**Six-axis hollow-wrist arc welding robot with wire feeder and torch**

**Who needs it**
- Integrators who build MIG/MAG welding cells for small steel fabricators.
- They weld brackets and frames with tight corners. A torch cable outside the arm catches on clamps and wears out there.
- They put the robot on stands they already own and repair it on site.

**Performance**
- Reach: at least 1,300 mm from the base axis to the wrist centre.
- Payload: 6 kg at the tool flange, on top of the torch.
- Range: base swing at least ±150°; forearm roll and tool roll at least ±170°.
- Speed: at least 200°/s on axes 1 to 3, 380°/s on axes 4 and 5, and 560°/s on axis 6, all at once if needed.
- Repeatability at the wire tip: ±0.1 mm.
- Welding: 300 A at 60% duty, 1.2 mm wire, 20 L/min of shielding gas.

**Size and mass**
- At most 180 kg with feeder and torch.
- The last 350 mm of arm before the wrist centre must enter an opening 220 mm wide.

**Surroundings**
- Spatter, grinding dust and hose-down cleaning: IP56.
- Every axis holds its position when power is cut.

**Must fit**
- Existing stands: four M16 anchors at 270 × 250 mm, centred on the base axis, and two 12 mm dowels 290 mm apart, 160 mm behind that axis.
- Controller, 220 V servo amplifiers and welding power source stand in separate cabinets.
- Wire arrives from the user's drum in the user's conduit.

**Service**
- The torch cable is changed on site without taking the arm apart.

**Making**
- 500 a year.
- The maker is a machinery builder with a general machine shop. It has no line tooling for large pieces, and one long-table mill for work over half a metre.

**Design reasoning**

**What the stretched arm weighs on each joint**

The worst static case is the arm stretched level with 6 kg on the flange. Links of 640 mm and 692 mm (200 mm square to 663 mm), from a shoulder 135 mm ahead of the base axis, reach 1,467 mm. With estimated masses, the shoulder (J2) carries 9.81 × (20×0.32 + 24×0.74 + 11×1.11 + 4×1.33 + 4×0.56 + 2×1.50 + 6×1.41) = about 540 N m. These are lower arm, elbow, forearm, wrist, feeder, torch and payload. The same sum about the elbow (J3) gives some 160 N m. The wrist tilt (J5) needs 9.81 × (6×0.08 + 2×0.17 + 4×0.04) = about 10 N m.

The base axis (J1) lifts nothing, but it must start about 70 kg m² when the arm is stretched.

**One arm beside, the load in the middle**

The lower arm stands on one side only, and the elbow brings the forearm back to the centre plane. The alternative is a fork with a cheek on each side. The J3 reducer and motor are 235 mm long on their axis, so the fork would have to straddle that. A second 20 kg cheek would also add 63 N m at J2.

The feeder sits behind the elbow. On the floor, its wire would be pushed through about 3.4 m of liner along the lead's route. From the elbow the torch cable is 0.77 m long, and the feeder's weight lies behind J3.

**A shoulder without a balancing spring**

A 1 kW motor at J2 would give 3.2 × 121 × 0.85 = 330 N m. That is short even at 1,300 mm reach, where the load is about 470 N m, so it would need a spring. A 1.8 kW motor gives 5.7 × 121 × 0.85 = 585 N m and needs none if the estimated masses hold. Its cycloidal reducer is rated at 784 N m.

J1 uses the same motor, off centre, with a pinion and a 78-tooth gear on a hollow reducer, 115:1 in all. The reducer limits it to 490 N m rated and 1,225 N m peak, which starts the stretched arm at 17 rad/s². J3 has the 1 kW motor at 105:1, for 285 N m.

**Driving a wrist with a cable through it**

The torch cable is 22 mm thick and its plug 28 mm, so the way through J4 is 31 mm. J4 is a hollow strain-wave unit, belt-driven by a 400 W motor beside it, rated 65 N m in this joint.

Motors for J5 and J6 could stand at the elbow and drive through two more tubes round the cable. At 3 mm wall and 1 mm gap each, the 37 mm bore of the J4 unit would have to grow to 53 mm. So both 100 W motors ride in the forearm, with belts under the side covers. J5 ends in a 50:1 strain-wave unit rated 16 N m.

A J6 motor laid across the wrist itself would be 134 mm long with its gearhead, and the fork is 120 mm wide inside. J6 therefore runs by belt to a shaft on the J5 axis, then through a mitre pair and a pinion to a ring gear round the 44 mm wrist bore. The mitre shafts limit it to 8 N m rated and 12 N m peak.

**Iron up to the elbow, aluminium beyond**

At 500 a year the links are sand castings, machined only at their seats; a permanent mould would use little of its life. Each kilogram at the wrist costs J2 13 N m, so elbow, forearm, wrist and covers are A356.

The lower arm is ductile iron. In aluminium it would save about 39 N m, but the same section would bend about 2.4 times as much. Its two reducer seats are milled in one clamping on the long table. Turret and base are ductile and grey iron.

Twelve M8 screws hold the arm to J2. At 28 kN each and a friction of 0.15 they carry 2,700 N m against a 1,750 N m peak. Eight M6 screws at 9 kN hold the forearm to J4 and carry 370 N m against 195 N m, with a dowel for position.

The gears are case-hardened, except the J6 ring gear. That one is hobbed last from tempered 42CrMo4, so no quench distorts it. Pieces that run in a lip seal are turned steel. Steel sheet parts are laser-cut.

**Letting cables twist, keeping water out**

Arm loom, welding lead and gas hose rise separately through a 44 mm sleeve in J1 and a closed tower. They take the base's ±168° over nearly 400 mm of height, below a rubber gland. The arm loom then runs in conduit inside the lower arm; the welding lead and hose are clipped outside it. The wrist loom is wound about two turns round the J4 spool. A swivel at the feeder takes the torch cable's twist.

Gear rooms have lip seals and O-rings, and covers close on 1 mm rubber squeezed to 0.8 mm. Water that enters the drum leaves by five drains in its floor and gutters in the sole.

Feeder and torch bracket stand on phenolic laminate with insulated screws, because the feeder carries welding voltage and the bracket may touch the work.

The swivel, the torch body with its cable nut, and the neck holder would be bare and live while welding. Each wears a silicone cover at least 1 mm thick, held by its own stretch. The neck holder's goes on over the gas nozzle, after the neck is clamped.

**Bought parts, assembly and repair**

Motors with brakes and encoders, reducers, bearings, belts, mitre gears, feeder, shock sensor and connectors are bought.

The J1 reducer goes into the turret, and both go onto the base. Sleeve, J1 motor, J2 drive, tower and lower arm follow. The elbow is built on a bench with its two drives and the wrist loom, then bolted to the arm. Forearm, wrist, wrist motors, feeder and torch come next, then looms and covers.

To change the torch cable, the shock sensor's plug and two union nuts are undone, and the cable is drawn out toward the wrist. The silicone sleeve on the torch's nut is pushed back while that nut is turned; the swivel's cover leaves its nut free.

**Check against the brief**

- **Reach:** met, 1,467 mm against 1,300 mm.
- **Payload:** not shown yet. With the payload's centre at the flange, J3 and J5 have torque to spare, but J2 has only 8% in hand, on estimated masses and before the cables' weight. Its sum must be redone with weighed parts; if the margin goes, J2 needs a larger motor or a spring. Its motor temperature is to be tested.
- **Range:** met by the joints; J1 ±168° against ±150°, J4 and J6 ±190° against ±170°. The looms' life in twist is to be tested.
- **Speed:** met; 230°/s on J1 to J3, 430°/s on J4 and J5, 630°/s on J6. Tilting J5 also turns the J6 train. At 380 and 560°/s together the J6 motor runs at 5,750 of its 6,000 rpm. At 430 and 630°/s together it would need 6,470, so the controller must slow one of them.
- **Repeatability:** to be tested. Play in the J6 train is about 8 arcmin: 6.2 from the ring gear (0.06 mm at 33.5 mm), the rest from mitres and gearhead. At 52 mm from the axis the wire can move 0.12 mm, or ±0.06 mm, before the other joints add theirs. J1's gears add ±0.06 mm with arm and torch stretched, the wire 1.9 m from the base axis (0.16 mm at 78 mm, through 32.54:1). At worst that passes ±0.1 mm, so they must be paired for less play, and the other joints' share worked out.
- **Welding current:** to be tested at 300 A before release, for heat under the three silicone covers and at the neck. Up to there the weakest coupling is rated 350 A at 60% duty.
- **Gas:** to be tested. The narrowest place is two 2 mm holes at the tip, where 20 L/min moves at 53 m/s.
- **Mass:** met by estimate, 161 kg of 180 kg.
- **Opening:** met with J4 at zero; the forearm is 192 mm wide over its covers for 416 mm before the wrist centre, against 220 mm and 350 mm.
- **IP56:** to be tested.
- **Holding without power:** to be tested. Every motor has a brake, and J2's must hold 540 / 121 = 4.5 N m.
- **Stands:** met; the foot has four 18 mm anchor holes at 270 × 250 mm and two 12 mm dowel holes 290 mm apart, 160 mm behind the axis.
- **Wire and cabinets:** met; the contact tip is for 1.2 mm wire, a conduit with a 10 mm nipple plugs in behind the feeder, and the cabinets' leads end at a panel on the base.
- **Torch cable change:** met; the 28 mm plug passes the 31 mm bores.
- **Volume:** 500 a year suits sand casting; not costed. Only the lower arm, 820 mm long, needs the long-table mill; its hours there are to be worked out.

One weak spot can't stay: stops that bear a hit at full speed are missed. The rubber buffers soften a slow contact, but at full speed the stretched arm brings ½ × 70 × 4.0² = 560 J to the J1 stop, which is 80 kN on average over 7 mm of rubber; the spinning gears and the motor's push bring more. Before release the stops of J1 to J3 must be sized for full speed, with at least ±150° left to J1, then tested by a full-speed hit with 6 kg on the flange. To be worked out are the energy at each joint with its gears and motor, the buffers' stroke, and the strength of pin, lugs and horns.

Two others stay open. The J2 forward stop meets an unmachined wall, 6° after the limit; the wall's strength must be worked out with the rest. The boss for the J1 stop pin is a heavy place in the base casting; its centre is drilled out for the pin, but a first casting must be cut open there, and the boss chilled if the metal round the pin has shrunk.

The model that follows doesn't have the full-speed stops yet.

design.py (build123d, millimetres) builds the pieces and their assembly, and ends with product, the parts list, where each made piece names the folder of its shop programs. Its other words: bodies: what moves as one, the first standing still; joins: how the copies of a body hold; joints: a tree, each at 0 in the pose drawn; couples: gears, screws, belts and cables; order: each copy with the way it comes from, and how far; show: about six seconds of the product at work; stands: false if it is held, hung or bolted down; mounted: what a wall, door or bench holds; yearly: how many are made in a year; spec: the ratings, loads, sizes and flows of such a product; drives: what moves each axis; tools: tool points with their payload; harnesses: wires and cables with their ends, holds and runs, cut to length. Part 1 of 6:

FILE: design.py
"""Six-axis hollow-wrist arc welding robot with wire feeder and torch.

Each link has a frame of its own, and its pieces are drawn in it. The robot faces -y; the lower arm is on the -x side.
A spot on a face is given by the two other coordinates: (y, z) on an X face, (x, z) on a Y face, (x, y) on a Z face.
"""

import math
from collections import namedtuple
from functools import cache

from build123d import *


# ---------------------------------------------------------------- axes and pose
SHOULDER_HEIGHT, SHOULDER_OFFSET = 420, 135
ARM_LENGTH, ELBOW_OFFSET, FOREARM_LENGTH, FLANGE_OFFSET = 640, 200, 663, 80
ARM_LEAN, ELBOW_RISE, WRIST_DROP = 13, 7, 85
CENTRE = (0, 0)
J2 = (-SHOULDER_OFFSET, SHOULDER_HEIGHT)  # on the turret
J3_ARM, J3 = (0, ARM_LENGTH), (0, -ELBOW_OFFSET)  # on the lower arm, on the elbow
J5 = (-FOREARM_LENGTH, 0)  # on the forearm

STOCK, DRAFT, LEAD = 3, 1.5, 0.5  # machining stock, foundry draft, lead-in chamfer
RAMP, RAMP_ANGLE = 2.5, 30  # depth and slope of the cone that leads an O-ring into its bore; steeper than ISO 3601-2
BEARING_PRESS = 0.01  # k5 shafts and N6 bores, for the rings that nothing clamps
PIN_PRESS, STOP_PRESS = 0.01, 0.02  # m6 pins, small and large
SLIP = 0.03  # comes off a spigot that slides into an H7 bore
NOSE_LENGTH, NOSE_DROP = 2.6, 3  # the cone on a shaft that enters a lip seal
GASKET, GASKET_GAP = 1, 0.8  # flat rubber, free and squeezed
PITCH = {3: 0.5, 4: 0.7, 5: 0.8, 6: 1, 8: 1.25, 10: 1.5, 12: 1.75}
CLEARANCE = {3: 3.4, 4: 4.5, 5: 5.5, 6: 6.6, 8: 9, 10: 11, 16: 18}
COUNTERBORE = {3: 6, 4: 8, 5: 10, 6: 11, 8: 15}

# ---------------------------------------------------------------- base
FOOT_HALF, FOOT_REAR, FOOT_TOP = 160, 190, 20
ANCHOR_PITCH = (270, 250)
DRUM_D, DRUM_TOP, DRUM_WALL, DRUM_FLOOR = 316, 131, 7, 12
BASE_DOWELS, BASE_DOWEL_D = [(-145, 160), (145, 160)], 12  # they place the robot on its stand
BASE_RIBS, RIB_THICK, RIB_TOP, SKIRT, SKIRT_SLOPE = (180, 240, 300), 10, 62, 32, 30  # they tie the pedestal to floor and drum
GREASE_RIB, GREASE_RIB_TOP, GREASE_LEVEL, GREASE_D = 18, 68, 59, 6  # the rib toward +x is drilled for the J1 reducer's grease
DRAIN_ANGLES, DRAIN_CIRCLE = (30, 150, 210, 270, 330), 256  # one between each two ribs in front, and one on each side of the cable tunnel behind; they also take the fixture's screws
GUTTER_WIDTH, GUTTER_DEPTH = 16, 3  # in the sole: from each drain to the middle recess, and from there out under the grease rib
DECK_UNDER, DECK_TOP, PEDESTAL_R, TUNNEL_TOP, SOLE_RECESS = 52, 66, 84, 46, 8
ROOF_BOSS = 18  # width of the screw bosses under the tunnel's roof; each runs out into the side wall, which feeds it as it freezes
SOLE_THICK = 3
BOX_HALF, BOX_FRONT, BOX_REAR, BOX_TOP, NECK_HALF = 135, 178, 256, 121, 92

# The connector panel and what it carries
PANEL_BACK, PANEL_THICK, HATCH_THICK = BOX_REAR + GASKET_GAP, 4, 3
PANEL_FACE, GAS_SOCKET, WELD_SOCKET, FEEDER_SOCKET = PANEL_BACK + PANEL_THICK, (24, 62), (19, 34), (19, 88)
Heavy = namedtuple("Heavy", "at flange holes window")  # bulkhead housings of sizes 16B and 10B, 58 wide over their levers
MOTOR_SOCKET, ENCODER_SOCKET, LEVER_WIDTH = Heavy((-92, 60.5), (43, 113), (32, 103), (35, 86)), Heavy((-30, 60.5), (43, 93), (32, 83), (35, 66)), 58
EARTH_BAR, EARTH_BAR_AT, EARTH_WAYS, EARTH_PITCH = (10, 76, 14), (-61, 62), 10, 5.2
HATCH_FACE, HATCH_SIZE, HATCH_WINDOW = PANEL_FACE + GASKET_GAP + HATCH_THICK, (76, 102), (60, 80)
CELL_SPOTS, HOLDER_HOLES = [(-9.5, 31), (9.5, 31)], [(6, -2.75), (-6, -49.25)]  # each AA holder's plus pin, and its rivet holes from there
BOARD_SIZE, BOARD_HOLES, BOARD_AT, BOARD_UNDER, SOCKET_DEPTH = (56, 76), (47, 67), (78, 60), HATCH_FACE - 10, 12

# ---------------------------------------------------------------- turret
DISC_D, DISC_UNDER, DISC_TOP = 378, 134, 150
DISC_HOLES = [(-30, 170), (115, 130), (165, -60)]  # for the fixture's screws
HEAD_R, HEAD_FACE, TURRET_WALL = 110, -102, 9
J1_MOTOR, J1_MOTOR_FACE, J2_MOTOR_FACE = (100, 0), 190, -46
GEAR_ROOM_TOP, DOME_TOP, PINION_ROOM_D = 158, 180, 52
# The looms and the hose twist freely up the J1 axis in a closed tower; its gland has a hole (spot, diameter) for each jacket that leaves it
TOWER_D, TOWER_WALL, TOWER_FOOT, TOWER_SOCKET, TOWER_TOP, GLAND_LENGTH = 60, 3, DOME_TOP - 2, DOME_TOP + 24, 470, 22
CONDUIT_D, LEAD_D, HOSE_D, SERVO_CABLE_D, ENCODER_CABLE_D = 21, 19, 8, 8.5, 4
GLAND_HOLES = {"conduit": ((1, 14), CONDUIT_D), "lead": ((-13, -6.5), LEAD_D), "hose": ((19, 8), HOSE_D), "J1 power": ((11, -3), SERVO_CABLE_D),
               "J2 power": ((2, -19), SERVO_CABLE_D), "J1 signal": ((21, -4), ENCODER_CABLE_D), "J2 signal": ((15, -14), ENCODER_CABLE_D), "earth": ((-8, -21), 2.5)}
# A stay behind the tower carries the conduit and the welding lead down to the channel
STAY_FACE, STAY_Y, STAY_PAD, STAY_LEGS, STAY_WIDTH, STAY_THICK = 22, 132, DISC_TOP + 4, (32, 200), 48, 5
# The front wall: at each x, its y at these heights.
TURRET_LEVELS = (140, 200, 255, 315, 375, SHOULDER_HEIGHT)
TURRET_FRONT = [(-110, (-124, -136, -167, -206, -236, -245)), (-55, (-156, -163, -184, -214, -238, -245)), (0, (-165, -170, -189, -216, -238, -245)),
                (60, (-154, -160, -178, -205, -227, -234)), (125, (-108, -116, -137, -166, -190, -198))]
TURRET_BACK = ((12, 320), (42, 140))
TURRET_FLANKS = [(-78, 120, 2), (116, 120, 2), (78, 305, 150), (-30, 455, 200), (-42, 560, 2), (-101, 560, 2), (-101, 330, 400), (-80, 190, 300)]
SHOULDER_LUG, SHOULDER_LUG_AT, SHOULDER_LUG_TOP = (20, 44), (-54, -85), 552  # as tall as the mill's table allows
CHANNEL_FACE, CHANNEL_INNER, CHANNEL_TOP, CHANNEL_WALL = -170, -76, 230, 10
CHANNEL = [(-34, 152, 14), (168, 152, 14), (168, CHANNEL_TOP, 13), (6, CHANNEL_TOP, 22), (-34, 182, 16)]
LEAD_OUTLET, SPARE_OUTLET, OUTLET_D = (140, 201), (72, 204), 25
LID_LEGS, LID_BENDS, LID_FRONT, LID_REAR, LID_THICK = (32, 33, 43), (45, -45), 96, 166, 3

# ---------------------------------------------------------------- lower arm
HUB_R, TOP_HUB_R, ARM_WALL, ARM_PARTING = 106, 74, 7, -120
ARM_INNER, TOP_HUB_INNER = -104, -98
HUB_FLOOR, TOP_HUB_FLOOR = -148, -121
# Outline as circles (y, z, radius; negative where it is hollow), and the outer face as corners (x, z, radius).
ARM_OUTLINE = [(0, 0, HUB_R), (358, 8, -250), (-150, 305, 316), (250, 645, -175), (*J3_ARM, TOP_HUB_R), (-268, 322, -303)]
ARM_SIDE = [(-160, -130, 9), (-60, -130, 9), (-60, 740, 9), (-136, 740, 9), (-142, 590, 500), (-182, 300, 1300)]
LOWER_DISH = [(0, 0, 94), (72, 152, 27), (42, 106, 61)]
UPPER_DISH = [(42, 540, 27), (*J3_ARM, 62)]
ARM_DRAINS = [(84, 164), (86, 84), (-10, 117), (56, 530), (30, 552), (54, 572)]  # they also take the fixture's screws
CORE_HOLES, CORE_HOLE_D = [(86, 235), (92, 410)], 52  # in the inner face

# ---------------------------------------------------------------- elbow
BARREL_R, BARREL_FRONT, BARREL_REAR = 77, -245, -70
ELBOW_HUB_R, ELBOW_FACE, NECK_SIDE, ELBOW_SIDE, J3_MOTOR_FACE = 85, -72, -42, 36, -28
ELBOW_NECK = [(*J3, ELBOW_HUB_R + 1), (-72, -103, -20), (-110, -40, 18), (-228, -40, 10), (-228, -64, 10), (-348, -372, -300)]
ELBOW_POCKET = [(*J3, 70.5), (-72, -103, -29), (-116, -93, 8), (-176, -93, 8), (-348, -372, -312)]
J4_MOTOR, J4_MOTOR_FACE = (111, -14), -80  # it shifts 0.75 each way on its screws, to tension the belt
BELT_CASE = [(0, 0, BARREL_R + 2), (-42, 70, 8), (0, 0, BARREL_R + 2), (-42, -70, 8), (0, 0, BARREL_R + 2), (146, -42, 8), (146, 14, 8)]
HOOD_FACE, HOOD_TOP, HOOD_WALL, HOOD_LAND = -86, -132, 4, 8
HOOD = [(-73, -104, 30), (-138, 28, 37), (-162, 2, 38), (-135, -40, 38), (-128, -103, -20)]
SPOUT, SPOUT_LEAN, SPOUT_LENGTH, SPOUT_WIDTH = (-106, -78, -90), 20, 26, 26  # where the conduit enters the hood
PASSAGE, PASSAGE_DIP, PASSAGE_LENGTH, PASSAGE_D = (HOOD_FACE, -142, -50), 46, 90, 26
ELBOW_LUGS, ELBOW_LUG_R, ELBOW_LUG_D = (77, 166.5), 100, 26  # degrees round J3; they meet the buffer on the lower arm
NECK_BOSS, HUB_BOSS = (NECK_SIDE - 4, (-96, -148)), (NECK_SIDE - 10, (-80, -238))  # face and spot; they take the user's fittings
BELT_COVER_BACK = -38

# ---------------------------------------------------------------- forearm
ROOT_FACE, ROOT_WALL = -247, -262
CHEEK_R, CHEEK_INNER, CHEEK_WEB, CHEEK_FACE, COVER_TOP, COVER_WALL = 53, 60, 68, 76, 96, 3.5
FOREARM_OUTLINE = [(*J5, CHEEK_R), (-408, -152, -142), (-276, -68, 12), (-257, -76, 6), (-291, 45, 40), (-385, -410, 500)]
SIDE_COVER = [(*J5, CHEEK_R - 2), (-405, -149, -142), (-289, 4, 36), (-291, 45, 38), (-385, -410, 498)]
FORK_ROOT, FORK_KNEE = (47, ROOT_WALL - STOCK), (55, -520)
FORK = [(s * x, y, r) for s in (-1, 1) for x, y, r in [(*FORK_ROOT, 11), (*FORK_KNEE, 200), (CHEEK_INNER, -575, 200), (CHEEK_INNER, -730, 2)][::-s]]
LINER, LINER_THICK = [(-505, -10, 4), (-375, -4, 100), (-309, -42, 8), (-287, -42, 4), (-287, 19, 4), (-505, 19, 4)], 2  # on each cheek, beside the torch cable
LINER_RIVETS, RIVET_D, RIVET_SHANK = [(-445, 3), (-315, -5)], 4, 4.4
PRY_NOTCH = [(-470, -22), (-460, -18)]  # a blade lifts each side cover here
BRIDGE_UNDER, BRIDGE_FRONT = 21, -448
MOTOR_ROOM = [(-441, 26, 1.2), (ROOT_WALL - STOCK, 26, 1.2), (ROOT_WALL - STOCK, 72, 26), (-441, 72, 4)]

# ---------------------------------------------------------------- wrist
EAR_R, EAR_INNER, EAR_OUTER = 46, 24, 58
WRIST_BACK, WRIST_FACE, WRIST_R, WRIST_SCREW_PITCH = -26, -56, 56, 84

# ---------------------------------------------------------------- stops and zero marks
# J1 ends on a steel pin set deep in the base, J2 and J3 on horns cast with the lower arm; each wears a rubber buffer
# that is met 1 to 2 degrees beyond the range. Forward, J2's buffer stays 5 mm off the turret's cast wall, and meets it 6 degrees later.
STOP_PIN, STOP_PIN_AT, STOP_FACE, STOP_TOP, BUFFER_WALL, BUFFER_GRIP = (20, 55), (0, 176), BOX_TOP - 3, DISC_UNDER - 1, 7, 0.4
HORN, HORN_R, HORN_LENGTH = 26, 3, 20
HORN_GRIP = 2.5  # the horns stay as cast, and a buffer is stretched even on the thinnest
J2_HORN, J3_HORN = (ARM_INNER + 3, (23, 145)), (ELBOW_FACE - 8, (-8, 531))  # the level and the spot of each horn's foot
J2_REAR_STOP = 82  # the arm's lean when it meets the shelf on the turret's back
# With J1 at zero a gauge pin drops through the turret into the base. With the arm upright, the forearm level and the flange
# facing down, a gauge key drops into a pair of slots at each other axis.
ZERO_GAUGE, J1_ZERO = 6, (44, 172)
J2_ZERO, J3_ZERO, J4_ZERO, J5_ZERO, J6_ZERO = 180, 190, 270, 160, 15  # degrees round each axis

# ---------------------------------------------------------------- bought drive units
# Flanges, pilots and ratings are those of the catalogue sizes; lengths and the reducers' screw patterns are to be agreed with the supplier
Servo = namedtuple("Servo", "square pilot pilot_high circle hole flange stator brake encoder shaft shaft_long key")
SERVO_1800 = Servo(110, 95, 3, 130, 9, 12, 108, 34, 18, 19, 40, 6)  # J1, J2
SERVO_1000 = Servo(100, 95, 3, 115, 9, 10, 106, 32, 18, 19, 40, 6)  # J3
SERVO_400 = Servo(60, 50, 3, 70, 5.5, 7, 68, 28, 18, 14, 30, 5)  # J4
SERVO_100 = Servo(40, 30, 2.5, 46, 4.5, 5, 54, 26, 18, 8, 20, 3)  # J5, J6
GEARHEAD_LENGTH, GEARHEAD_RATIO = 36, 10  # J6

# Solid cycloidal reducers; x of the output face, the case's ends and its flange's two faces.
Cycloidal = namedtuple("Cycloidal", "output_d case_d flange_d output front flange seat back ratio")
J2_UNIT = Cycloidal(140, 160, 189, -134, -128, -120, HEAD_FACE, -64, 121)  # RV-80N size
J3_UNIT = Cycloidal(110, 130, 159, -107, -102, -90, ELBOW_FACE, -44, 105)  # RV-42N size
INPUT_D, INPUT_END, INPUT_SEAL = 32, 74, (32, 47, 7)
# Hollow cycloidal reducer of RV-50C size.
J1_CARRIER_D, J1_CASE_D, J1_FLANGE_D, J1_FLANGE, J1_SEAT, J1_RATIO = 150, 182, 222, 94, 116, 32.54
J1_INPUT_D, J1_INPUT_TOP, J1_BORE, SLEEVE_D = 78, 141, 53, 50
CENTRE_BEARING, SLEEVE_SEAL = (80, 100, 10), (SLEEVE_D, 65, 8)
# Hollow strain-wave units of sizes 32 and 17, with crossed-roller bearings.
WAVE_RATIO = 50
J4_FLANGE_D, J4_OUTPUT_D, J4_BORE, J4_INPUT, J4_FLANGE, J4_SEAT, J4_OUTPUT = 142, 110, 37, -63, -80, -103, -127
J5_FLANGE_D, J5_OUTPUT_D, J5_OUTPUT_CIRCLE, J5_SEAT, J5_FLANGE, J5_OUTPUT = 80, 62, 52, -32, -48, -57
ROOT_BEARING, GUARD_SEAL, CHEEK_BEARING = (90, 115, 13), (35, 45, 5), (50, 65, 7)
J5_BEARING, J5_SEAL, SMALL_BEARING = (25, 37, 7), (24, 32, 4), (8, 16, 5)  # the J5 input runs in a bearing on each side of its wave generator
RETAINER_D, RETAINER_BORE, RETAINER_THICK = 62, 34, 1  # a ring shuts the larger of these bearings in its seat, against the wave generator's thrust
CROSS_BEARING, PINION_BEARING = (10, 26, 12), (10, 22, 6)
J6_BEARING, J6_SEAL, WRIST_BORE = (60, 76, 8), (66, 74, 4), 44
BORE_SEAL = (50, 58, 4)  # shuts the J6 gear room off from the hollow wrist
CLAMP_GAP = 0.1  # stays open beside the J6 bearing, so that the screws clamp its rings

# ---------------------------------------------------------------- gears and belts
J1_MODULE, J1_PINION_TEETH, CENTRE_GEAR_TEETH, J1_TEETH = 2, 22, 78, (139, 155)
J6_MODULE, J6_PINION_TEETH, RING_GEAR_TEETH, J6_TEETH = 1, 17, 67, (-52, -43)
PINION_X = J6_MODULE * (J6_PINION_TEETH + RING_GEAR_TEETH) / 2
# Play of each wheel, in mm. The J6 ring gear is hobbed last, from steel that is sold tempered, so no quench warps it; the mesh bears 0.08 of run-out.
# The bearing plate slides toward the pinion, and a shim sets each mitre gear. With the gearhead that leaves 8 arcmin at the flange, 0.12 mm at the wire.
J1_BACKLASH, J6_BACKLASH, MITRE_BACKLASH, PLATE_SHIFT, MITRE_SHIM = 0.08, 0.03, 0.01, 0.05, 0.3
MITRE_MODULE, MITRE_TEETH, MITRE_FACE, MITRE_HUB = 1.25, 20, 6, 18
MITRE_FRONT, MITRE_BACK, MITRE_BORE, MITRE_FLAT, MITRE_WASHER = 9.5, 21, 8, 3, 1.5  # from the cones' apex, with the shim
BELT_PITCH, BELT_WIDTH, BELT_BACK = 5, 9, 1.7  # HTD 5M
GROOVE_DEPTH, GROOVE_R, GROOVE_TIP_R, GROOVE_MOUTH = 2.2, 1.6, 0.5, 4.26  # HTD 5M: a round floor, flared flanks and rounded tips
J4_PULLEYS, J5_PULLEYS, J6_PULLEYS = (26, 40), (18, 28), (18, 24)  # teeth on the motor, on the joint
J4_BELT_Y, WRIST_BELT_X = -55, 82  # the belts' middle planes
J5_MOTOR, J6_MOTOR, MOTOR_PLATE_THICK = (-334, 49), (-415, 49), 5
SPOOL_TUBE_D, SPOOL_FRONT, WIRE_HOLE, ACCESS_D, GUIDE_COLLAR = 44, ROOT_FACE - 3, (0, 34), 14, (40.5, 2)
SPOOL_FLANGE_D, SPOOL_FACE, SCREW_CAP = 116, J4_OUTPUT - 12.5, 2.4  # its screws are sunk and capped, so that the wrist loom meets a smooth face
ROOT_WASHER, ROOT_DOWEL, ROOT_DOWEL_AT, ROOT_DOWEL_OUT = (6.4, 12, 1.6), (10, 22), (29, 19), 9  # the screws get 10 N m; the dowel alone would bear J4's peak torque
GUARD_START, GUARD_MOUTH = J4_OUTPUT - 17, 33.6  # where guard tube and spool meet, both bores are flared, so that the torch cable slides over no edge
GUARD_DROP = 2  # the seal's cone on the thin guard tube ends in a blunt rim
COIL_ROOM, COIL_ROOM_D, GROMMET_D, COIL_D = (-224, -121), 138, 16, 9.5
WINDOW, WINDOW_D = (-152, 26), 36  # under the hood: the wrist loom's tail is drawn out of the coil room through it
SLEEVE_SEAL_Z, CHEEK_RIM, CARRIER_D, CARTRIDGE_SPIGOT_D, PLATE_SPIGOT_D = GEAR_ROOM_TOP + 11, 7.5, 68, 30, 80
PINION_SEATS, CAP_FACE, CAP_D = (-MITRE_BACK, -40), 43, 28

# ---------------------------------------------------------------- torch, along y of the wrist
PLATE_FACE, SEAL_RING_FACE, DISC_FACE, RING_FACE, CABLE_END = -65, -71, -83, -93, -90
CLAMP_BACK, CLAMP_FRONT, SENSOR_FRONT, BOOT_FRONT, HOLDER_FRONT = -150, -172, -222, -256, -280
BAR_WIDTH, BAR_UNDER, BAR_TOP, CLAMP_TOP, TIP_BACK = 38, -32, -17, 21, 30
# The current runs from the cable's nut through torch body, power link, neck holder and neck to the tip. The link lies free in the hollow
# shock sensor, and a laminate sleeve at each of its ends keeps sensor and bracket dead
TORCH_D, BODY_D, SHANK_D, GAS_BORE, SENSOR_BORE, BODY_FRONT, LINK_M, LINK_THREAD = 24, 18, 16, 7, 20, -168, 12, 8
SLEEVE_PRESS, TONGUE, TONGUE_LENGTH, PILOT_LENGTH = 0.04, 17, 3, 3
# Each end of the link has a hexagon socket. A key through the neck holder draws the front end home; a key through the torch body holds the rear end
# while a spanner turns the body by its flats. So no torque passes through the braid. Each nose presses an O-ring on the floor of its hole
LINK_KEY, LINK_NOSE_D, LINK_COLLAR, LINK_O_RING, BODY_FLATS, BODY_REAR = 6, 10, 4, (GAS_BORE, 1.5), 15, CLAMP_BACK + 21
COUPLING_M, COUPLING_PITCH, COUPLING_O_RING = 20, 1.5, (9, 1.5)  # a union nut and a face seal at each end of the torch cable
NECK_D, NECK_WALL, NECK_START, NECK_STRAIGHT, NECK_R, NECK_BEND, NECK_END = 12, 2.5, -260, 32, 80, 22, 40
NECK_JACKET, NECK_O_RING, KEY_PIN, KEY_Y, KEY_FLOOR = 1, (7.5, 1.5), (4, 10), NECK_START - 3, 5.1
PINCH_LENGTH, SLIT = 12.5, 1.5  # the holder's sawn jaws, which close round the neck

# ---------------------------------------------------------------- feeder, in the elbow's frame
FEEDER_PAD, FEEDER_FLOOR, FEEDER_X, FEEDER_OUTLET, SWIVEL_FRONT = ELBOW_HUB_R + 3, -76, -20, 78, 38
FEEDER_MOTOR, FEEDER_MOTOR_SIZE, FEEDER_EYE, FEEDER_REAR, GAS_VALVE = (-48, -16), 60, (56, -42), 184, (3, -44)
INLET_FACE = FEEDER_REAR + 4  # the wire comes from the user's drum in a conduit, which plugs into the coupling here
TERMINAL_AT, TERMINAL_FACE, TERMINAL_STUD, TERMINAL_WASHER = (36, FEEDER_EYE[0]), FEEDER_EYE[1] - 8.5, (10, 16.5), (10.5, 23, 2.5)
LUG_D, LUG_LENGTH, LUG_PALM = 16.5, 43, 4
PLUG_D, PLUG_LENGTH, PLUG_SKIRT, TORCH_CABLE_D = 28, 24, 30, 22
BRACKET_LEGS, BRACKET_WIDTH, BRACKET_THICK, BRACKET_TOP = (131, 74), 72, 5, FEEDER_FLOOR - 3

# The feeder carries the welding voltage, and the torch bracket may touch the work: each stands on laminate, and its screws in bushes
Bush = namedtuple("Bush", "d length collar_d collar cup", defaults=(0,))  # the cup stands round the screw's head
TOOL_BUSH, FEEDER_BUSH = Bush(5.5, 7.5, 9, 1, 5), Bush(8.5, 4.8, 13, 1.5)


# ================================================================ shapes that many pieces use
WAYS = {"+X": Vector(1, 0, 0), "-X": Vector(-1, 0, 0), "+Y": Vector(0, 1, 0), "-Y": Vector(0, -1, 0), "+Z": Vector(0, 0, 1), "-Z": Vector(0, 0, -1)}


def point(axis, level, spot=CENTRE):
    """The point at that level along the axis."""
    a, b = spot
    return Vector({"X": (level, a, b), "Y": (a, level, b), "Z": (a, b, level)}[axis[-1]])


def across(axis, level):
    """The sketch plane at that level, in which spots are given."""
    return {"X": Plane.YZ.offset(level), "Y": Plane.XZ.offset(-level), "Z": Plane.XY.offset(level)}[axis[-1]]


def wrap(circles, grow=0):
    """A closed outline of arcs and tangents that runs anticlockwise round circles (a, b, radius)."""
    circles = [(Vector(a, b), r + grow) for a, b, r in circles]
    normals = []
    for (p, r), (q, s) in zip(circles, circles[1:] + circles[:1]):
        normals.append(math.atan2((q - p).Y, (q - p).X) - math.acos((r - s) / (q - p).length))
    edges = []
    for k, (p, r) in enumerate(circles):
        start, end = normals[k - 1], normals[k]
        sweep = (end - start) % math.tau if r > 0 else -((start - end) % math.tau)
        first, middle, last = (Vector(math.cos(t), math.sin(t)) for t in (start, start + sweep / 2, end))
        q, s = circles[(k + 1) % len(circles)]
        edges += [Edge.make_three_point_arc(p + first * r, p + middle * r, p + last * r), Edge.make_line(p + last * r, q + last * s)]
    return Wire(edges)


def prism(circles, axis, start, end, draft=0, grow=0):
    """An outline extruded from start to end; with draft it narrows toward the end."""
    foot = across(axis, start) * wrap(circles, grow)
    if not draft:
        return Solid.extrude(Face(foot), point(axis, end - start))
    return Solid.make_loft([foot, across(axis, end) * wrap(circles, grow - abs(end - start) * math.tan(math.radians(draft)))], ruled=True)


def rod(axis, start, end, d, centre=CENTRE, draft=0):
    """A cylinder from start to end; with draft it narrows toward the end."""
    plane, length = Plane(point(axis, start, centre), z_dir=point(axis, end - start)), abs(end - start)
    if not draft:
        return Solid.make_cylinder(d / 2, length, plane)
    return Solid.make_cone(d / 2, d / 2 - length * math.tan(math.radians(draft)), length, plane)


def block(xs, ys, zs):
    """A box between two x, two y and two z."""
    return Solid.make_box(*(abs(b - a) for a, b in (xs, ys, zs)), Plane((min(xs), min(ys), min(zs))))


def wedge(axis, a0, a1, b0, b1):
    """A rectangle on the parting plane, drawn both ways with draft."""
    return Part() + [prism(oblong(a0, a1, b0, b1, 5), axis, 0, way * 170, 1.1) for way in (1, -1)]


def rim(shape, axis, level):
    """The edges that lie in one level."""
    k = "XYZ".index(axis[-1])
    return [e for e in shape.edges() if all(abs(tuple(e @ t)[k] - level) < 1e-3 for t in (0, 0.3, 0.6, 1))]


def crowned(solid, axis, level, radius):
    """The solid with its edges at that level rounded."""
    return solid.fillet(radius, rim(solid, axis, level))


# ================================================================ patterns and machined features
# Each feature is entered from the side `way`, at the level `top`.
Seat = namedtuple("Seat", "way top floor d centre fit ramp", defaults=(CENTRE, False, False))  # a round face or bore; fit: H7, with a lead-in; ramp: an O-ring enters it
Pocket = namedtuple("Pocket", "way top floor outline")  # a milled face or recess
Holes = namedtuple("Holes", "way top spots d depth kind", defaults=("drill",))  # kind: drill, tap, ream, or sink (flat-bottomed)
Slit = namedtuple("Slit", "way top floor d start end")  # a saw of diameter d runs in from one spot to the other


def ring(d, count, centre=CENTRE, start=0):
    """Spots evenly round a bolt circle."""
    turns = [math.radians(start + 360 * k / count) for k in range(count)]
    return [(centre[0] + d / 2 * math.cos(t), centre[1] + d / 2 * math.sin(t)) for t in turns]


def clusters(spots, centre=CENTRE, start=0):
    """A group of spots three times round a centre."""
    turns = [math.radians(start + 120 * k) for k in range(3)]
    return [(centre[0] + a * math.cos(t) - b * math.sin(t), centre[1] + a * math.sin(t) + b * math.cos(t)) for t in turns for a, b in spots]


def four(wide, high, centre=CENTRE):
    """The corners of a rectangle, anticlockwise."""
    return [(centre[0] + a * wide / 2, centre[1] + b * high / 2) for a, b in ((1, 1), (-1, 1), (-1, -1), (1, -1))]


def corners(polygon):
    """The circles that round an anticlockwise polygon of (a, b, radius)."""
    circles = []
    for before, (a, b, r), after in zip(polygon[-1:] + polygon[:-1], polygon, polygon[1:] + polygon[:1]):
        u, v = ((Vector(p[0], p[1]) - Vector(a, b)).normalized() for p in (before, after))
        centre = Vector(a, b) + (u + v) * (r / abs(u.cross(v).Z))
        circles.append((centre.X, centre.Y, r if u.cross(v).Z < 0 else -r))
    return circles


def oblong(a0, a1, b0, b1, r):
    """The circles of a rectangle with round corners."""
    return corners([(a0, b0, r), (a1, b0, r), (a1, b1, r), (a0, b1, r)])


def along(outline, inset, near):
    """The spots on an outline, drawn in by inset, that lie nearest to the given ones."""
    path = wrap(outline, -inset)
    return [tuple(path.closest_points(Vertex(a, b, 0))[0])[:2] for a, b in near]


def lead_in(seat):
    """A fitted bore's lead-in: its depth, its slope and the diameter of its mouth."""
    depth, angle = (RAMP, RAMP_ANGLE) if seat.ramp else (LEAD, 45)
    return depth, angle, seat.d + 2 * depth * math.tan(math.radians(angle))


def cutters(cut):
    """What one machined feature takes away."""
    down = -1 if cut.way[0] == "+" else 1
    if isinstance(cut, Pocket):
        return [prism(cut.outline, cut.way, cut.top, cut.floor)]
    if isinstance(cut, Slit):
        return [prism([(*spot, cut.d / 2) for spot in (cut.start, cut.end)], cut.way, cut.top, cut.floor)]
    if isinstance(cut, Seat):
        bore, (depth, angle, mouth) = rod(cut.way, cut.top, cut.floor, cut.d, cut.centre), lead_in(cut)
        return [bore + rod(cut.way, cut.top, cut.top + down * depth, mouth, cut.centre, angle) if cut.fit else bore]
    holes = [rod(cut.way, cut.top, cut.top + down * cut.depth, cut.d, spot) for spot in cut.spots]
    if cut.kind == "tap":
        floor = cut.top + down * (cut.depth + 2 * PITCH[cut.d])
        return [hole + rod(cut.way, cut.top, floor, cut.d - PITCH[cut.d], spot) for hole, spot in zip(holes, cut.spots)]
    return holes


def machine(cuts):
    """Cuts the features from the part that is being built."""
    for cut in cuts:
        add(cutters(cut), mode=Mode.SUBTRACT)


# ================================================================ screws, and the holes that they need
# All are class 12.9 and set with threadlocker, which also seals those in through holes.
# way: where the head looks; head: the level that it bears on; face: where the thread begins.
Screws = namedtuple("Screws", "m length way head face spots")


def tapped(screws, extra=2):
    return Holes(screws.way, screws.face, screws.spots, screws.m, screws.length - abs(screws.head - screws.face) + extra, "tap")


def cleared(screws, gap=0):
    return Holes(screws.way, screws.head, screws.spots, CLEARANCE[screws.m], abs(screws.head - screws.face) - gap)


def sunk(screws, top):
    return Holes(screws.way, top, screws.spots, COUNTERBORE[screws.m], abs(top - screws.head), "sink")


def about(screws, centre):
    """The same screws round another centre."""
    return screws._replace(spots=[(centre[0] + a, centre[1] + b) for a, b in screws.spots])


WRIST_OUTLINE = [c for ear in four(WRIST_SCREW_PITCH, WRIST_SCREW_PITCH) for c in ((0, 0, WRIST_R), (*ear, 7))]
CABLE_ROOM = [(0, 0, PEDESTAL_R), (88, 82, -30), (44, 150, 14), (-44, 150, 14), (-88, 82, -30)]
BOX_MIDDLE = (0, BOX_TOP / 2)

SOLE_SCREWS = Screws(4, 12, "-Z", SOLE_RECESS - GASKET_GAP - SOLE_THICK, SOLE_RECESS,
                     along(CABLE_ROOM, -6, [(s * x, y) for s in (1, -1) for x, y in ((28, -86), (73, -53), (90, 0), (73, 53), (64, 105), (62, 158), (30, 170))]))
PANEL_SCREWS = Screws(5, 12, "+Y", PANEL_FACE, BOX_REAR, [*four(248, 100, BOX_MIDDLE), *ring(106, 2, BOX_MIDDLE, 90)])
J1_CARRIER_SCREWS = Screws(10, 30, "-Z", DECK_UNDER, DECK_TOP, ring(118, 9, start=20))
J1_CASE_SCREWS = Screws(10, 40, "-Z", J1_FLANGE, J1_SEAT, ring(204, 8, start=22.5))
SLEEVE_SCREWS = Screws(4, 12, "-Z", DECK_UNDER - 4, DECK_UNDER, ring(64, 4, start=45))
CENTRE_GEAR_SCREWS = Screws(4, 30, "+Z", J1_INPUT_TOP + 22, J1_INPUT_TOP, ring(66, 8))
J1_MOTOR_SCREWS = Screws(8, 25, "+Z", J1_MOTOR_FACE + SERVO_1800.flange, J1_MOTOR_FACE, ring(SERVO_1800.circle, 4, J1_MOTOR, 45))
J2_MOTOR_SCREWS = Screws(8, 20, "+X", J2_MOTOR_FACE + SERVO_1800.flange, J2_MOTOR_FACE, ring(SERVO_1800.circle, 4, J2, 45))
J2_CASE_SCREWS = Screws(8, 35, "-X", J2_UNIT.flange, J2_UNIT.seat, ring(174, 16))
J2_HUB_SCREWS = Screws(8, 30, "-X", HUB_FLOOR, J2_UNIT.output, clusters([(55, -15), (57, 0), (55, 15), (42, 0)], start=90))
J3_CASE_SCREWS = Screws(6, 30, "-X", J3_UNIT.flange, J3_UNIT.seat, ring(146, 16))
J3_HUB_SCREWS = Screws(10, 30, "-X", TOP_HUB_FLOOR, J3_UNIT.output, clusters([(32, -23), (32, 0), (32, 23)], start=180))
J3_MOTOR_SCREWS = Screws(8, 20, "+X", J3_MOTOR_FACE + SERVO_1000.flange, J3_MOTOR_FACE, ring(SERVO_1000.circle, 4, J3, 45))
GUARD_SCREWS = Screws(4, 20, "+X", ELBOW_SIDE + 12, ELBOW_SIDE, ring(151, 3, start=95))
CHANNEL_SCREWS = Screws(4, 12, "-X", CHANNEL_FACE - 3, CHANNEL_FACE, along(corners(CHANNEL), 5, [(-28, 150), (60, 146), (164, 150), (164, 226), (90, 230), (24, 230)]))
LID_SCREWS = Screws(4, 10, "+Z", CHANNEL_TOP - 1 + LID_THICK, CHANNEL_TOP - 1, [(-152, 106), (-152, 146)])
STAY_SCREWS = Screws(6, 16, "+Z", STAY_PAD + STAY_THICK, STAY_PAD, ring(28, 2, (STAY_FACE + 30, STAY_Y), 90))
# Three legs of a sling hoist the folded robot, 60 kg on each M8 eye of 140 kg: two stay on the turret, and the third takes the place of a plug in the shoulder's lug.
EYE_BOLT = Screws(8, 13, "+Z", CHANNEL_TOP + 4, CHANNEL_TOP + 4, [(-110, 58)])
FAR_EYE, SHOULDER_EYE = (EYE_BOLT._replace(head=level, face=level, spots=[spot]) for level, spot in ((DISC_TOP + 4, (146, 92)), (SHOULDER_LUG_TOP - 2, SHOULDER_LUG_AT)))
HUB_BOSS_SCREW = Screws(5, 10, "-X", HUB_BOSS[0], HUB_BOSS[0], [HUB_BOSS[1]])
J4_CASE_SCREWS = Screws(5, 35, "+Y", J4_FLANGE, J4_SEAT, ring(132, 12, start=15))
SPOOL_SCREWS = Screws(5, 16, "-Y", J4_OUTPUT - 5, J4_OUTPUT, ring(100, 8, start=22.5))
J4_PULLEY_SCREWS = Screws(3, 20, "+Y", J4_INPUT + 14, J4_INPUT, ring(45, 4))
J4_MOTOR_SCREWS = Screws(4, 16, "-Y", J4_MOTOR_FACE - SERVO_400.flange, J4_MOTOR_FACE, ring(SERVO_400.circle, 4, J4_MOTOR, 45))
BELT_COVER_SCREWS = Screws(4, 35, "+Y", BARREL_REAR + 27, BARREL_REAR, [c[:2] for c in BELT_CASE if c[:2] != CENTRE])
HOOD_SCREWS = Screws(4, 16, "-X", HOOD_FACE - 7, HOOD_FACE, along(HOOD, 4.5, [(-108, 52), (-148, 64), (-196, 18), (-192, -20), (-166, -68), (-84, 0)]))
FEEDER_BRACKET_SCREWS = Screws(6, 16, "+Y", FEEDER_PAD + 5, FEEDER_PAD, four(50, 26, (FEEDER_X, -ELBOW_OFFSET)))
FEEDER_MOTOR_SCREWS = Screws(4, 45, "+Y", 224, 186, ring(48, 2, FEEDER_MOTOR, -50))
FEEDER_SCREWS = Screws(6, 20, "-Z", BRACKET_TOP - BRACKET_THICK - FEEDER_BUSH.collar, FEEDER_FLOOR, four(50, 36, (FEEDER_X, 140)))
ROOT_SCREWS = Screws(6, 25, "-Y", ROOT_WALL - ROOT_WASHER[2], SPOOL_FRONT, [(16, 34), (-16, 34), (-30, 4), (-25, -24), (-9, -34), (9, -34), (25, -24), (30, 4)])
COVER_SPOTS = along(SIDE_COVER, 4, [(-715, 0), (-628, -48), (-533, -30), (-420, -8), (-312, -30), (-254, 40), (-372, 90), (-480, 80), (-596, 62)])
RIGHT_COVER_SCREWS = Screws(4, 12, "-X", -CHEEK_FACE - 5, -CHEEK_FACE, COVER_SPOTS)
LEFT_COVER_SCREWS = Screws(4, 12, "+X", CHEEK_FACE + 5, CHEEK_FACE, COVER_SPOTS)
MOTOR_PLATE_SLOTS, WRIST_MOTOR_HOLES = [(-14, -33), (14, -33)], ring(SERVO_100.circle, 2, start=45)
J5_PLATE_SCREWS = about(Screws(5, 12, "-X", -CHEEK_WEB - MOTOR_PLATE_THICK, -CHEEK_WEB, MOTOR_PLATE_SLOTS), J5_MOTOR)
J6_PLATE_SCREWS = about(Screws(5, 12, "+X", CHEEK_WEB + MOTOR_PLATE_THICK, CHEEK_WEB, MOTOR_PLATE_SLOTS), J6_MOTOR)
J5_MOTOR_SCREWS = about(Screws(4, 10, "+X", 5 - CHEEK_WEB, -CHEEK_WEB, WRIST_MOTOR_HOLES), J5_MOTOR)
GEARHEAD_SCREWS = about(Screws(4, 10, "-X", CHEEK_WEB - 5, CHEEK_WEB, WRIST_MOTOR_HOLES), J6_MOTOR)
J6_MOTOR_SCREWS = Screws(4, 12, "-X", CHEEK_WEB - GEARHEAD_LENGTH - 5, CHEEK_WEB - GEARHEAD_LENGTH, ring(SERVO_100.circle, 2, J6_MOTOR, 135))
J5_CASE_SCREWS = Screws(3, 22, "-X", J5_FLANGE, J5_SEAT, ring(73, 8, start=22.5))
J5_OUTPUT_SCREWS = Screws(3, 20, "-X", -CHEEK_WEB - 4, J5_OUTPUT, ring(J5_OUTPUT_CIRCLE, 8))
CARRIER_SCREWS = Screws(4, 12, "-X", -CHEEK_WEB - 4, -CHEEK_WEB, ring(77, 6, start=30))
RETAINER_SCREWS = Screws(3, 6, "-X", CARRIER_SCREWS.head - RETAINER_THICK, CARRIER_SCREWS.head, ring(J5_OUTPUT_CIRCLE, 4, start=22.5))
J5_PULLEY_SCREWS = Screws(3, 35, "-X", -WRIST_BELT_X - 5.5, J5_OUTPUT, ring(16, 3))
CARTRIDGE_SCREWS = Screws(3, 22, "+X", CHEEK_WEB + 4, EAR_OUTER, [*four(28, 34), *ring(44, 2, start=90)])
MITRE_SCREW = Screws(3, 8, "-Z", MITRE_FRONT - MITRE_WASHER, MITRE_FRONT + 0.5, [CENTRE])
J6_PLATE_CORNER_SCREWS = Screws(5, 16, "-Y", WRIST_FACE - 6, WRIST_FACE, four(WRIST_SCREW_PITCH, WRIST_SCREW_PITCH))
SEAL_RING_SCREWS = Screws(3, 8, "-Y", PLATE_FACE - 3, PLATE_FACE, ring(83, 6))
FLANGE_SCREWS = Screws(3, 16, "-Y", PLATE_FACE - 10, PLATE_FACE, ring(52, 6))
TOOL_SCREWS = Screws(4, 16, "-Y", RING_FACE + 4, -FLANGE_OFFSET, ring(55, 6, start=-30)[:5])
TOOL_DOWEL, SENSOR_DOWEL = ring(55, 1, start=-90), ring(35, 1, start=-90)
SENSOR_SCREWS = Screws(4, 25, "+Y", CLAMP_BACK - 5, CLAMP_FRONT, ring(35, 4, start=45))
INSULATOR_SCREWS, INSULATOR_DOWEL = Screws(3, 12, "-Y", SENSOR_FRONT - 6, SENSOR_FRONT, ring(30, 4, start=45)), ring(30, 1, start=-90)
NECK_SCREW = Screws(4, 16, "-X", -7, SLIT / 2, [(HOLDER_FRONT + 6, -9.5)])
TORCH_SET_SCREW = Holes("+Z", CLAMP_TOP, [(0, CLAMP_BACK - 9)], 8, 10, "tap")
SOCKET_SCREWS = Screws(4, 8, "+Y", PANEL_FACE + 4, PANEL_FACE, [spot for socket in (MOTOR_SOCKET, ENCODER_SOCKET) for spot in four(*socket.holes, socket.at)])
BASE_EARTH = Screws(4, 8, "-Z", TUNNEL_TOP - 5, TUNNEL_TOP - 4, [(-44, 92)])  # the gasket parts the base from the panel, so each has its own earth lead
EARTH_BAR_SCREWS = Screws(4, 8, "-Y", PANEL_BACK - 4, PANEL_BACK, ring(EARTH_BAR[1] - 10, 2, EARTH_BAR_AT, 90))
# No link is earthed through its bearings: each has a screw on a bare face, with a serrated washer under the lead's ring terminal
TURRET_EARTH, ARM_EARTH, FOREARM_EARTH = (Screws(6, 10, "+X", face + 2, face, [spot]) for face, spot in ((J2_MOTOR_FACE + 1, (-50, 455)), (-152, (78, 252)), (CHEEK_WEB, (-300, 8))))
ELBOW_EARTHS = [Screws(6, 10, "-X", HOOD_FACE - 2, HOOD_FACE, [spot]) for spot in ((-107, 8), (-123, 35))]
HATCH_SCREWS = Screws(4, 8, "+Y", HATCH_FACE, PANEL_FACE, four(48, 90, BOARD_AT))
INPUT_SCREW = Screws(6, 40, "+Z", INPUT_END - 7, SERVO_1800.shaft_long, [CENTRE])
BOARD_SCREWS = Screws(3, 6, "-Y", BOARD_UNDER - 1.6, BOARD_UNDER, four(*BOARD_HOLES, BOARD_AT))
# Grease goes in at one plug, through the reducer and out at another; both are sealed in their threads.
J1_PORT, J2_PORT, J3_PORT = (63, 0), (-10, -56), (42, 0)
J1_PLUG = Holes("-Z", GEAR_ROOM_TOP, [(-40, 62)], 8, 12, "tap")
J1_DRAIN = Holes("+X", DRUM_D / 2, [(0, GREASE_LEVEL)], 8, 12, "tap")
J1_GREASE_WAY = [J1_DRAIN, Holes("+X", J1_DRAIN.top - J1_DRAIN.depth, J1_DRAIN.spots, GREASE_D + 0.5, J1_DRAIN.top - J1_DRAIN.depth - J1_PORT[0])]
J2_PLUG = Holes("-X", HUB_FLOOR, [J2_PORT], 8, 14, "tap")
J3_PLUG = Holes("-X", TOP_HUB_FLOOR, [(J3_PORT[0], ARM_LENGTH)], 8, 14, "tap")
J2_VENT = Holes("+X", J2_MOTOR_FACE, ring(136, 1, J2), 8, 14.5, "tap")
J3_VENT = Holes("+X", J3_MOTOR_FACE, ring(114, 1, J3, 180), 8, 13, "tap")
J6_PLUG = Holes("+Z", 50, [(-22, -48)], 6, 25, "tap")

# A P-clip: its screw stands at spot on the face at level; the loop of bore d lies toward `side` (degrees on that face).
Clip = namedtuple("Clip", "way level spot side d")
BASE_CLIP, WELD_CLIP, GAS_CLIP = (Clip("-Z", TUNNEL_TOP - 2, *rest) for rest in (((-34, 124), 0, 19), ((31, 124), 180, 20), ((47, 92), 180, HOSE_D)))
CHANNEL_CLIP = Clip("-X", -134, (18, 206), -125, CONDUIT_D)
STAY_CLIPS = [Clip("-X", STAY_FACE, (STAY_Y, 355), 180, CONDUIT_D), Clip("-X", STAY_FACE, (STAY_Y, 335), 0, LEAD_D)]
ARM_CLIPS = [Clip("+X", -152, (y - 8, z), 0, CONDUIT_D) for y, z in CORE_HOLES]  # inside the arm
LEAD_CLIPS = [Clip("-X", -178, (78, 228), 0, LEAD_D), Clip("-X", -162, (80, 462), 10, LEAD_D)]
HOSE_CLIPS = [Clip("+X", ARM_INNER + 1, (126, 268), -35, HOSE_D), Clip("+X", ARM_INNER + 1, (132, 364), -15, HOSE_D)]
NECK_CLIP = Clip("+X", ELBOW_SIDE, (-104, -101), -90, 14)
BRACKET_CLIP = Clip("+Y", FEEDER_PAD + BRACKET_THICK, (FEEDER_X, -116), 90, HOSE_D)


def clip_screws(clip):
    return Screws(5, 10, clip.way, clip.level + (2 if clip.way[0] == "+" else -2), clip.level, [clip.spot])


def clip_seat(clip):
    """The spot face and thread for a P-clip."""
    return [Seat(clip.way, clip.level + (6 if clip.way[0] == "+" else -6), clip.level, 20, clip.spot), tapped(clip_screws(clip))]


def earth_seat(screw):
    """The spot face and thread for an earth screw on a cast face that looks toward +x."""
    return [Holes(screw.way, screw.face + STOCK, screw.spots, 13, STOCK, "sink"), tapped(screw)]


def zero_slot(way, top, floor, r, angle, centre=CENTRE):
    """A slot for the gauge key, from the radius r out through a rim."""
    return Pocket(way, top, floor, [(*ring(2 * (r + out) + ZERO_GAUGE, 1, centre, angle)[0], ZERO_GAUGE / 2) for out in (0, 8)])

def gutter(angle, end):
    """A groove in the base's sole, from the middle recess out to the radius end."""
    return Pocket("-Z", 0, GUTTER_DEPTH, [(*ring(2 * r, 1, start=angle)[0], GUTTER_WIDTH / 2) for r in (PEDESTAL_R, end)])


def motor_seat(face, centre, d):
    """The face, pilot and seal bore for a motor that drives a solid cycloidal reducer."""
    return [Seat("+X", face + 6, face, d, centre), Seat("+X", face, face - 4, SERVO_1800.pilot, centre, True),
            Seat("+X", face - 4, face - 15, INPUT_D + 8, centre), Seat("+X", face - 4, face - 4 - INPUT_SEAL[2], INPUT_SEAL[1], centre, True)]


# ================================================================ machining of the castings, all of it
BASE_CUTS = [
    Holes("+Z", DRUM_FLOOR, [ring(DRAIN_CIRCLE, 1, start=angle)[0] for angle in DRAIN_ANGLES], 6.5, 7),
    Pocket("-Z", -STOCK, 0, oblong(-175, 175, -175, 275, 10)),
    Pocket("-Z", 0, SOLE_RECESS, [(a, b, r + 12) for a, b, r in CABLE_ROOM]), tapped(SOLE_SCREWS),
    *(gutter(angle, DRAIN_CIRCLE / 2 - GUTTER_WIDTH) for angle in DRAIN_ANGLES), gutter(0, FOOT_HALF),
    Seat("-Z", DECK_UNDER - STOCK, DECK_UNDER, 140), Seat("-Z", DECK_UNDER, DECK_TOP + 4, SLEEVE_D, fit=True), tapped(SLEEVE_SCREWS, 1),
    *(cut for clip in (BASE_CLIP, WELD_CLIP, GAS_CLIP) for cut in clip_seat(clip)), Holes("-Z", 0, BASE_DOWELS, BASE_DOWEL_D, FOOT_TOP, "ream"),
    Seat("-Z", BASE_EARTH.face - STOCK, BASE_EARTH.face, 20, *BASE_EARTH.spots), tapped(BASE_EARTH, 1),
    Seat("-Z", DECK_UNDER, DECK_UNDER + 2.6, SLEEVE_D + 3.2),  # for the sleeve's O-ring
    Seat("+Z", DECK_TOP + 6, DECK_TOP + 3, 204), Seat("+Z", DECK_TOP + 3, DECK_TOP, J1_CARRIER_D, fit=True),
    Holes("+Z", DECK_TOP, J1_CARRIER_SCREWS.spots, CLEARANCE[10], DECK_TOP - DECK_UNDER), Holes("+Z", DECK_TOP, [J1_PORT], GREASE_D + 1, DECK_TOP - GREASE_LEVEL + 4),
    *(Seat("+Z", FOOT_TOP + 1, FOOT_TOP - 2, 32, spot) for spot in four(*ANCHOR_PITCH)), Holes("-Z", 0, four(*ANCHOR_PITCH), CLEARANCE[16], FOOT_TOP),  # M16 anchors
    Seat("+Z", BOX_TOP + 1, STOP_FACE, 36, STOP_PIN_AT), Holes("+Z", STOP_FACE, [STOP_PIN_AT], STOP_PIN[0], STOP_FACE - STOP_TOP + STOP_PIN[1], "ream"),
    Holes("+Z", BOX_TOP, [J1_ZERO], ZERO_GAUGE, 12, "ream"),
    Pocket("+Y", BOX_REAR + 6, BOX_REAR, oblong(-150, 150, -15, 135, 10)), tapped(PANEL_SCREWS)]
STAY_FOOT = oblong(STAY_FACE + 6, STAY_FACE + 2 * STAY_THICK + STAY_LEGS[0] + 2, STAY_Y - STAY_WIDTH / 2 - 2, STAY_Y + STAY_WIDTH / 2 + 2, 4)
TURRET_CUTS = [
    Holes("+Z", DISC_TOP, DISC_HOLES, 6.5, DISC_TOP - DISC_UNDER),
    Seat("-Z", J1_SEAT - STOCK, J1_SEAT, 232), Seat("-Z", J1_SEAT, DISC_UNDER + 1, J1_CASE_D, fit=True, ramp=True), tapped(J1_CASE_SCREWS),
    Seat("-Z", GEAR_ROOM_TOP - STOCK, GEAR_ROOM_TOP, 170), Seat("-Z", GEAR_ROOM_TOP, GEAR_ROOM_TOP + CENTRE_BEARING[2], CENTRE_BEARING[1], fit=True),  # this outer ring floats
    Seat("-Z", GEAR_ROOM_TOP, SLEEVE_SEAL_Z, 94), Seat("-Z", SLEEVE_SEAL_Z, SLEEVE_SEAL_Z + SLEEVE_SEAL[2], SLEEVE_SEAL[1], fit=True),
    Seat("-Z", SLEEVE_SEAL_Z, TOWER_SOCKET + 1, TOWER_D + 0.2), J1_PLUG, Holes("-Z", DISC_UNDER, [J1_ZERO], ZERO_GAUGE, DISC_TOP - DISC_UNDER, "ream"),
    Pocket("+Z", J1_MOTOR_FACE + STOCK, J1_MOTOR_FACE, [(*corner, 11) for corner in four(98, 98, J1_MOTOR)]), Seat("+Z", J1_MOTOR_FACE, J1_MOTOR_FACE - 4, SERVO_1800.pilot, J1_MOTOR, True),
    Seat("+Z", J1_MOTOR_FACE - 4, J1_TEETH[0] - 2, PINION_ROOM_D, J1_MOTOR), tapped(J1_MOTOR_SCREWS),
    Pocket("+Z", CHANNEL_TOP + 1, LID_SCREWS.face, oblong(-184, -118, 92, 180, 6)), tapped(LID_SCREWS),
    Pocket("+Z", STAY_PAD + STOCK, STAY_PAD, [(x, y, r + 5) for x, y, r in STAY_FOOT]), tapped(STAY_SCREWS),
    *(cut for eye in (EYE_BOLT, FAR_EYE, SHOULDER_EYE) for cut in (Holes("+Z", eye.face + STOCK, eye.spots, 28, STOCK, "sink"), tapped(eye))),
    Seat("-X", HEAD_FACE - STOCK, HEAD_FACE, 2 * HEAD_R, J2), Seat("-X", HEAD_FACE, J2_MOTOR_FACE - 14.5, J2_UNIT.case_d, J2, True, ramp=True), tapped(about(J2_CASE_SCREWS, J2)),
    zero_slot("-X", HEAD_FACE, HEAD_FACE + 9, HUB_R - 4, J2_ZERO, J2),
    Pocket("-X", CHANNEL_FACE - STOCK, CHANNEL_FACE, oblong(-50, 184, DISC_TOP + 1, 246, 10)), tapped(CHANNEL_SCREWS), *clip_seat(CHANNEL_CLIP),
    *motor_seat(J2_MOTOR_FACE, J2, 156), tapped(J2_MOTOR_SCREWS), J2_VENT, *earth_seat(TURRET_EARTH)]
ARM_CUTS = [
    Holes("+X", ARM_INNER, ARM_DRAINS, 6.5, ARM_WALL + 1),
    Seat("+X", ARM_INNER + 1, J2_UNIT.output + 3, 194), Seat("+X", J2_UNIT.output + 3, J2_UNIT.output, J2_UNIT.output_d, fit=True),
    Seat("+X", TOP_HUB_INNER + STOCK, J3_UNIT.output + 3, 134, J3_ARM), Seat("+X", J3_UNIT.output + 3, J3_UNIT.output, J3_UNIT.output_d, J3_ARM, True),
    zero_slot("+X", ARM_INNER, ARM_INNER - 10, HUB_R - 5, J2_ZERO), zero_slot("+X", TOP_HUB_INNER, TOP_HUB_INNER - 10, TOP_HUB_R - 5, J3_ZERO, J3_ARM),
    *(cut for clip in HOSE_CLIPS for cut in clip_seat(clip)),
    Seat("-X", HUB_FLOOR - STOCK, HUB_FLOOR, 164), cleared(J2_HUB_SCREWS), J2_PLUG,
    Seat("-X", TOP_HUB_FLOOR - STOCK, TOP_HUB_FLOOR, 108, J3_ARM), cleared(about(J3_HUB_SCREWS, J3_ARM)), J3_PLUG,
    *(cut for clip in ARM_CLIPS + LEAD_CLIPS for cut in clip_seat(clip)), *earth_seat(ARM_EARTH)]
ELBOW_CUTS = [
    Seat("-X", ELBOW_FACE - STOCK, ELBOW_FACE, 210, J3), Seat("-X", ELBOW_FACE, J3_MOTOR_FACE - 13, J3_UNIT.case_d, J3, True, ramp=True), tapped(about(J3_CASE_SCREWS, J3)),
    Pocket("-X", HOOD_FACE - STOCK, HOOD_FACE, oblong(-215, -52, -96, 88, 10)), tapped(HOOD_SCREWS), *(tapped(screw) for screw in ELBOW_EARTHS),
    Seat("-X", HOOD_FACE, HOOD_FACE + 44, WINDOW_D, WINDOW), zero_slot("-X", ELBOW_FACE, ELBOW_FACE + 8, ELBOW_HUB_R - 7, J3_ZERO, J3),
    *(Holes("-X", ELBOW_FACE, [spot], 11, face - ELBOW_FACE, "sink") for face, spot in (NECK_BOSS, HUB_BOSS)), Holes("-X", NECK_BOSS[0], [NECK_BOSS[1]], 6, 10, "tap"), tapped(HUB_BOSS_SCREW),
    Seat("+X", ELBOW_SIDE + STOCK, ELBOW_SIDE, 2 * ELBOW_HUB_R, J3), tapped(about(GUARD_SCREWS, J3)), *motor_seat(J3_MOTOR_FACE, J3, 137), tapped(J3_MOTOR_SCREWS, 3), J3_VENT, *clip_seat(NECK_CLIP),
    Pocket("+Y", BARREL_REAR + 7, BARREL_REAR, oblong(-104, 168, -85, 92, 11)), tapped(BELT_COVER_SCREWS),
    Seat("+Y", BARREL_REAR, J4_SEAT, J4_FLANGE_D, fit=True), Seat("+Y", J4_SEAT, COIL_ROOM[1] - 1, 118), tapped(J4_CASE_SCREWS),
    Seat("+Y", BARREL_REAR, J4_MOTOR_FACE - 7, SERVO_400.pilot + 2, J4_MOTOR), Holes("+Y", BARREL_REAR, J4_MOTOR_SCREWS.spots, 4, 17, "tap"),
    Pocket("+Y", FEEDER_PAD + 6, FEEDER_PAD, oblong(-70, 32, -236, -164, 10)), tapped(FEEDER_BRACKET_SCREWS),
    Seat("-Y", BARREL_FRONT - 6, BARREL_FRONT, 162), Seat("-Y", BARREL_FRONT, BARREL_FRONT + 14, ROOT_BEARING[1] - BEARING_PRESS, fit=True), Seat("-Y", BARREL_FRONT, COIL_ROOM[0] + 1, 107),
    zero_slot("-Y", BARREL_FRONT, BARREL_FRONT + 5, BARREL_R - 8, J4_ZERO),
    Pocket("+X", 160, J4_MOTOR[0] - 31, oblong(J4_MOTOR_FACE - 26, J4_MOTOR_FACE, -78, 68, 11))]
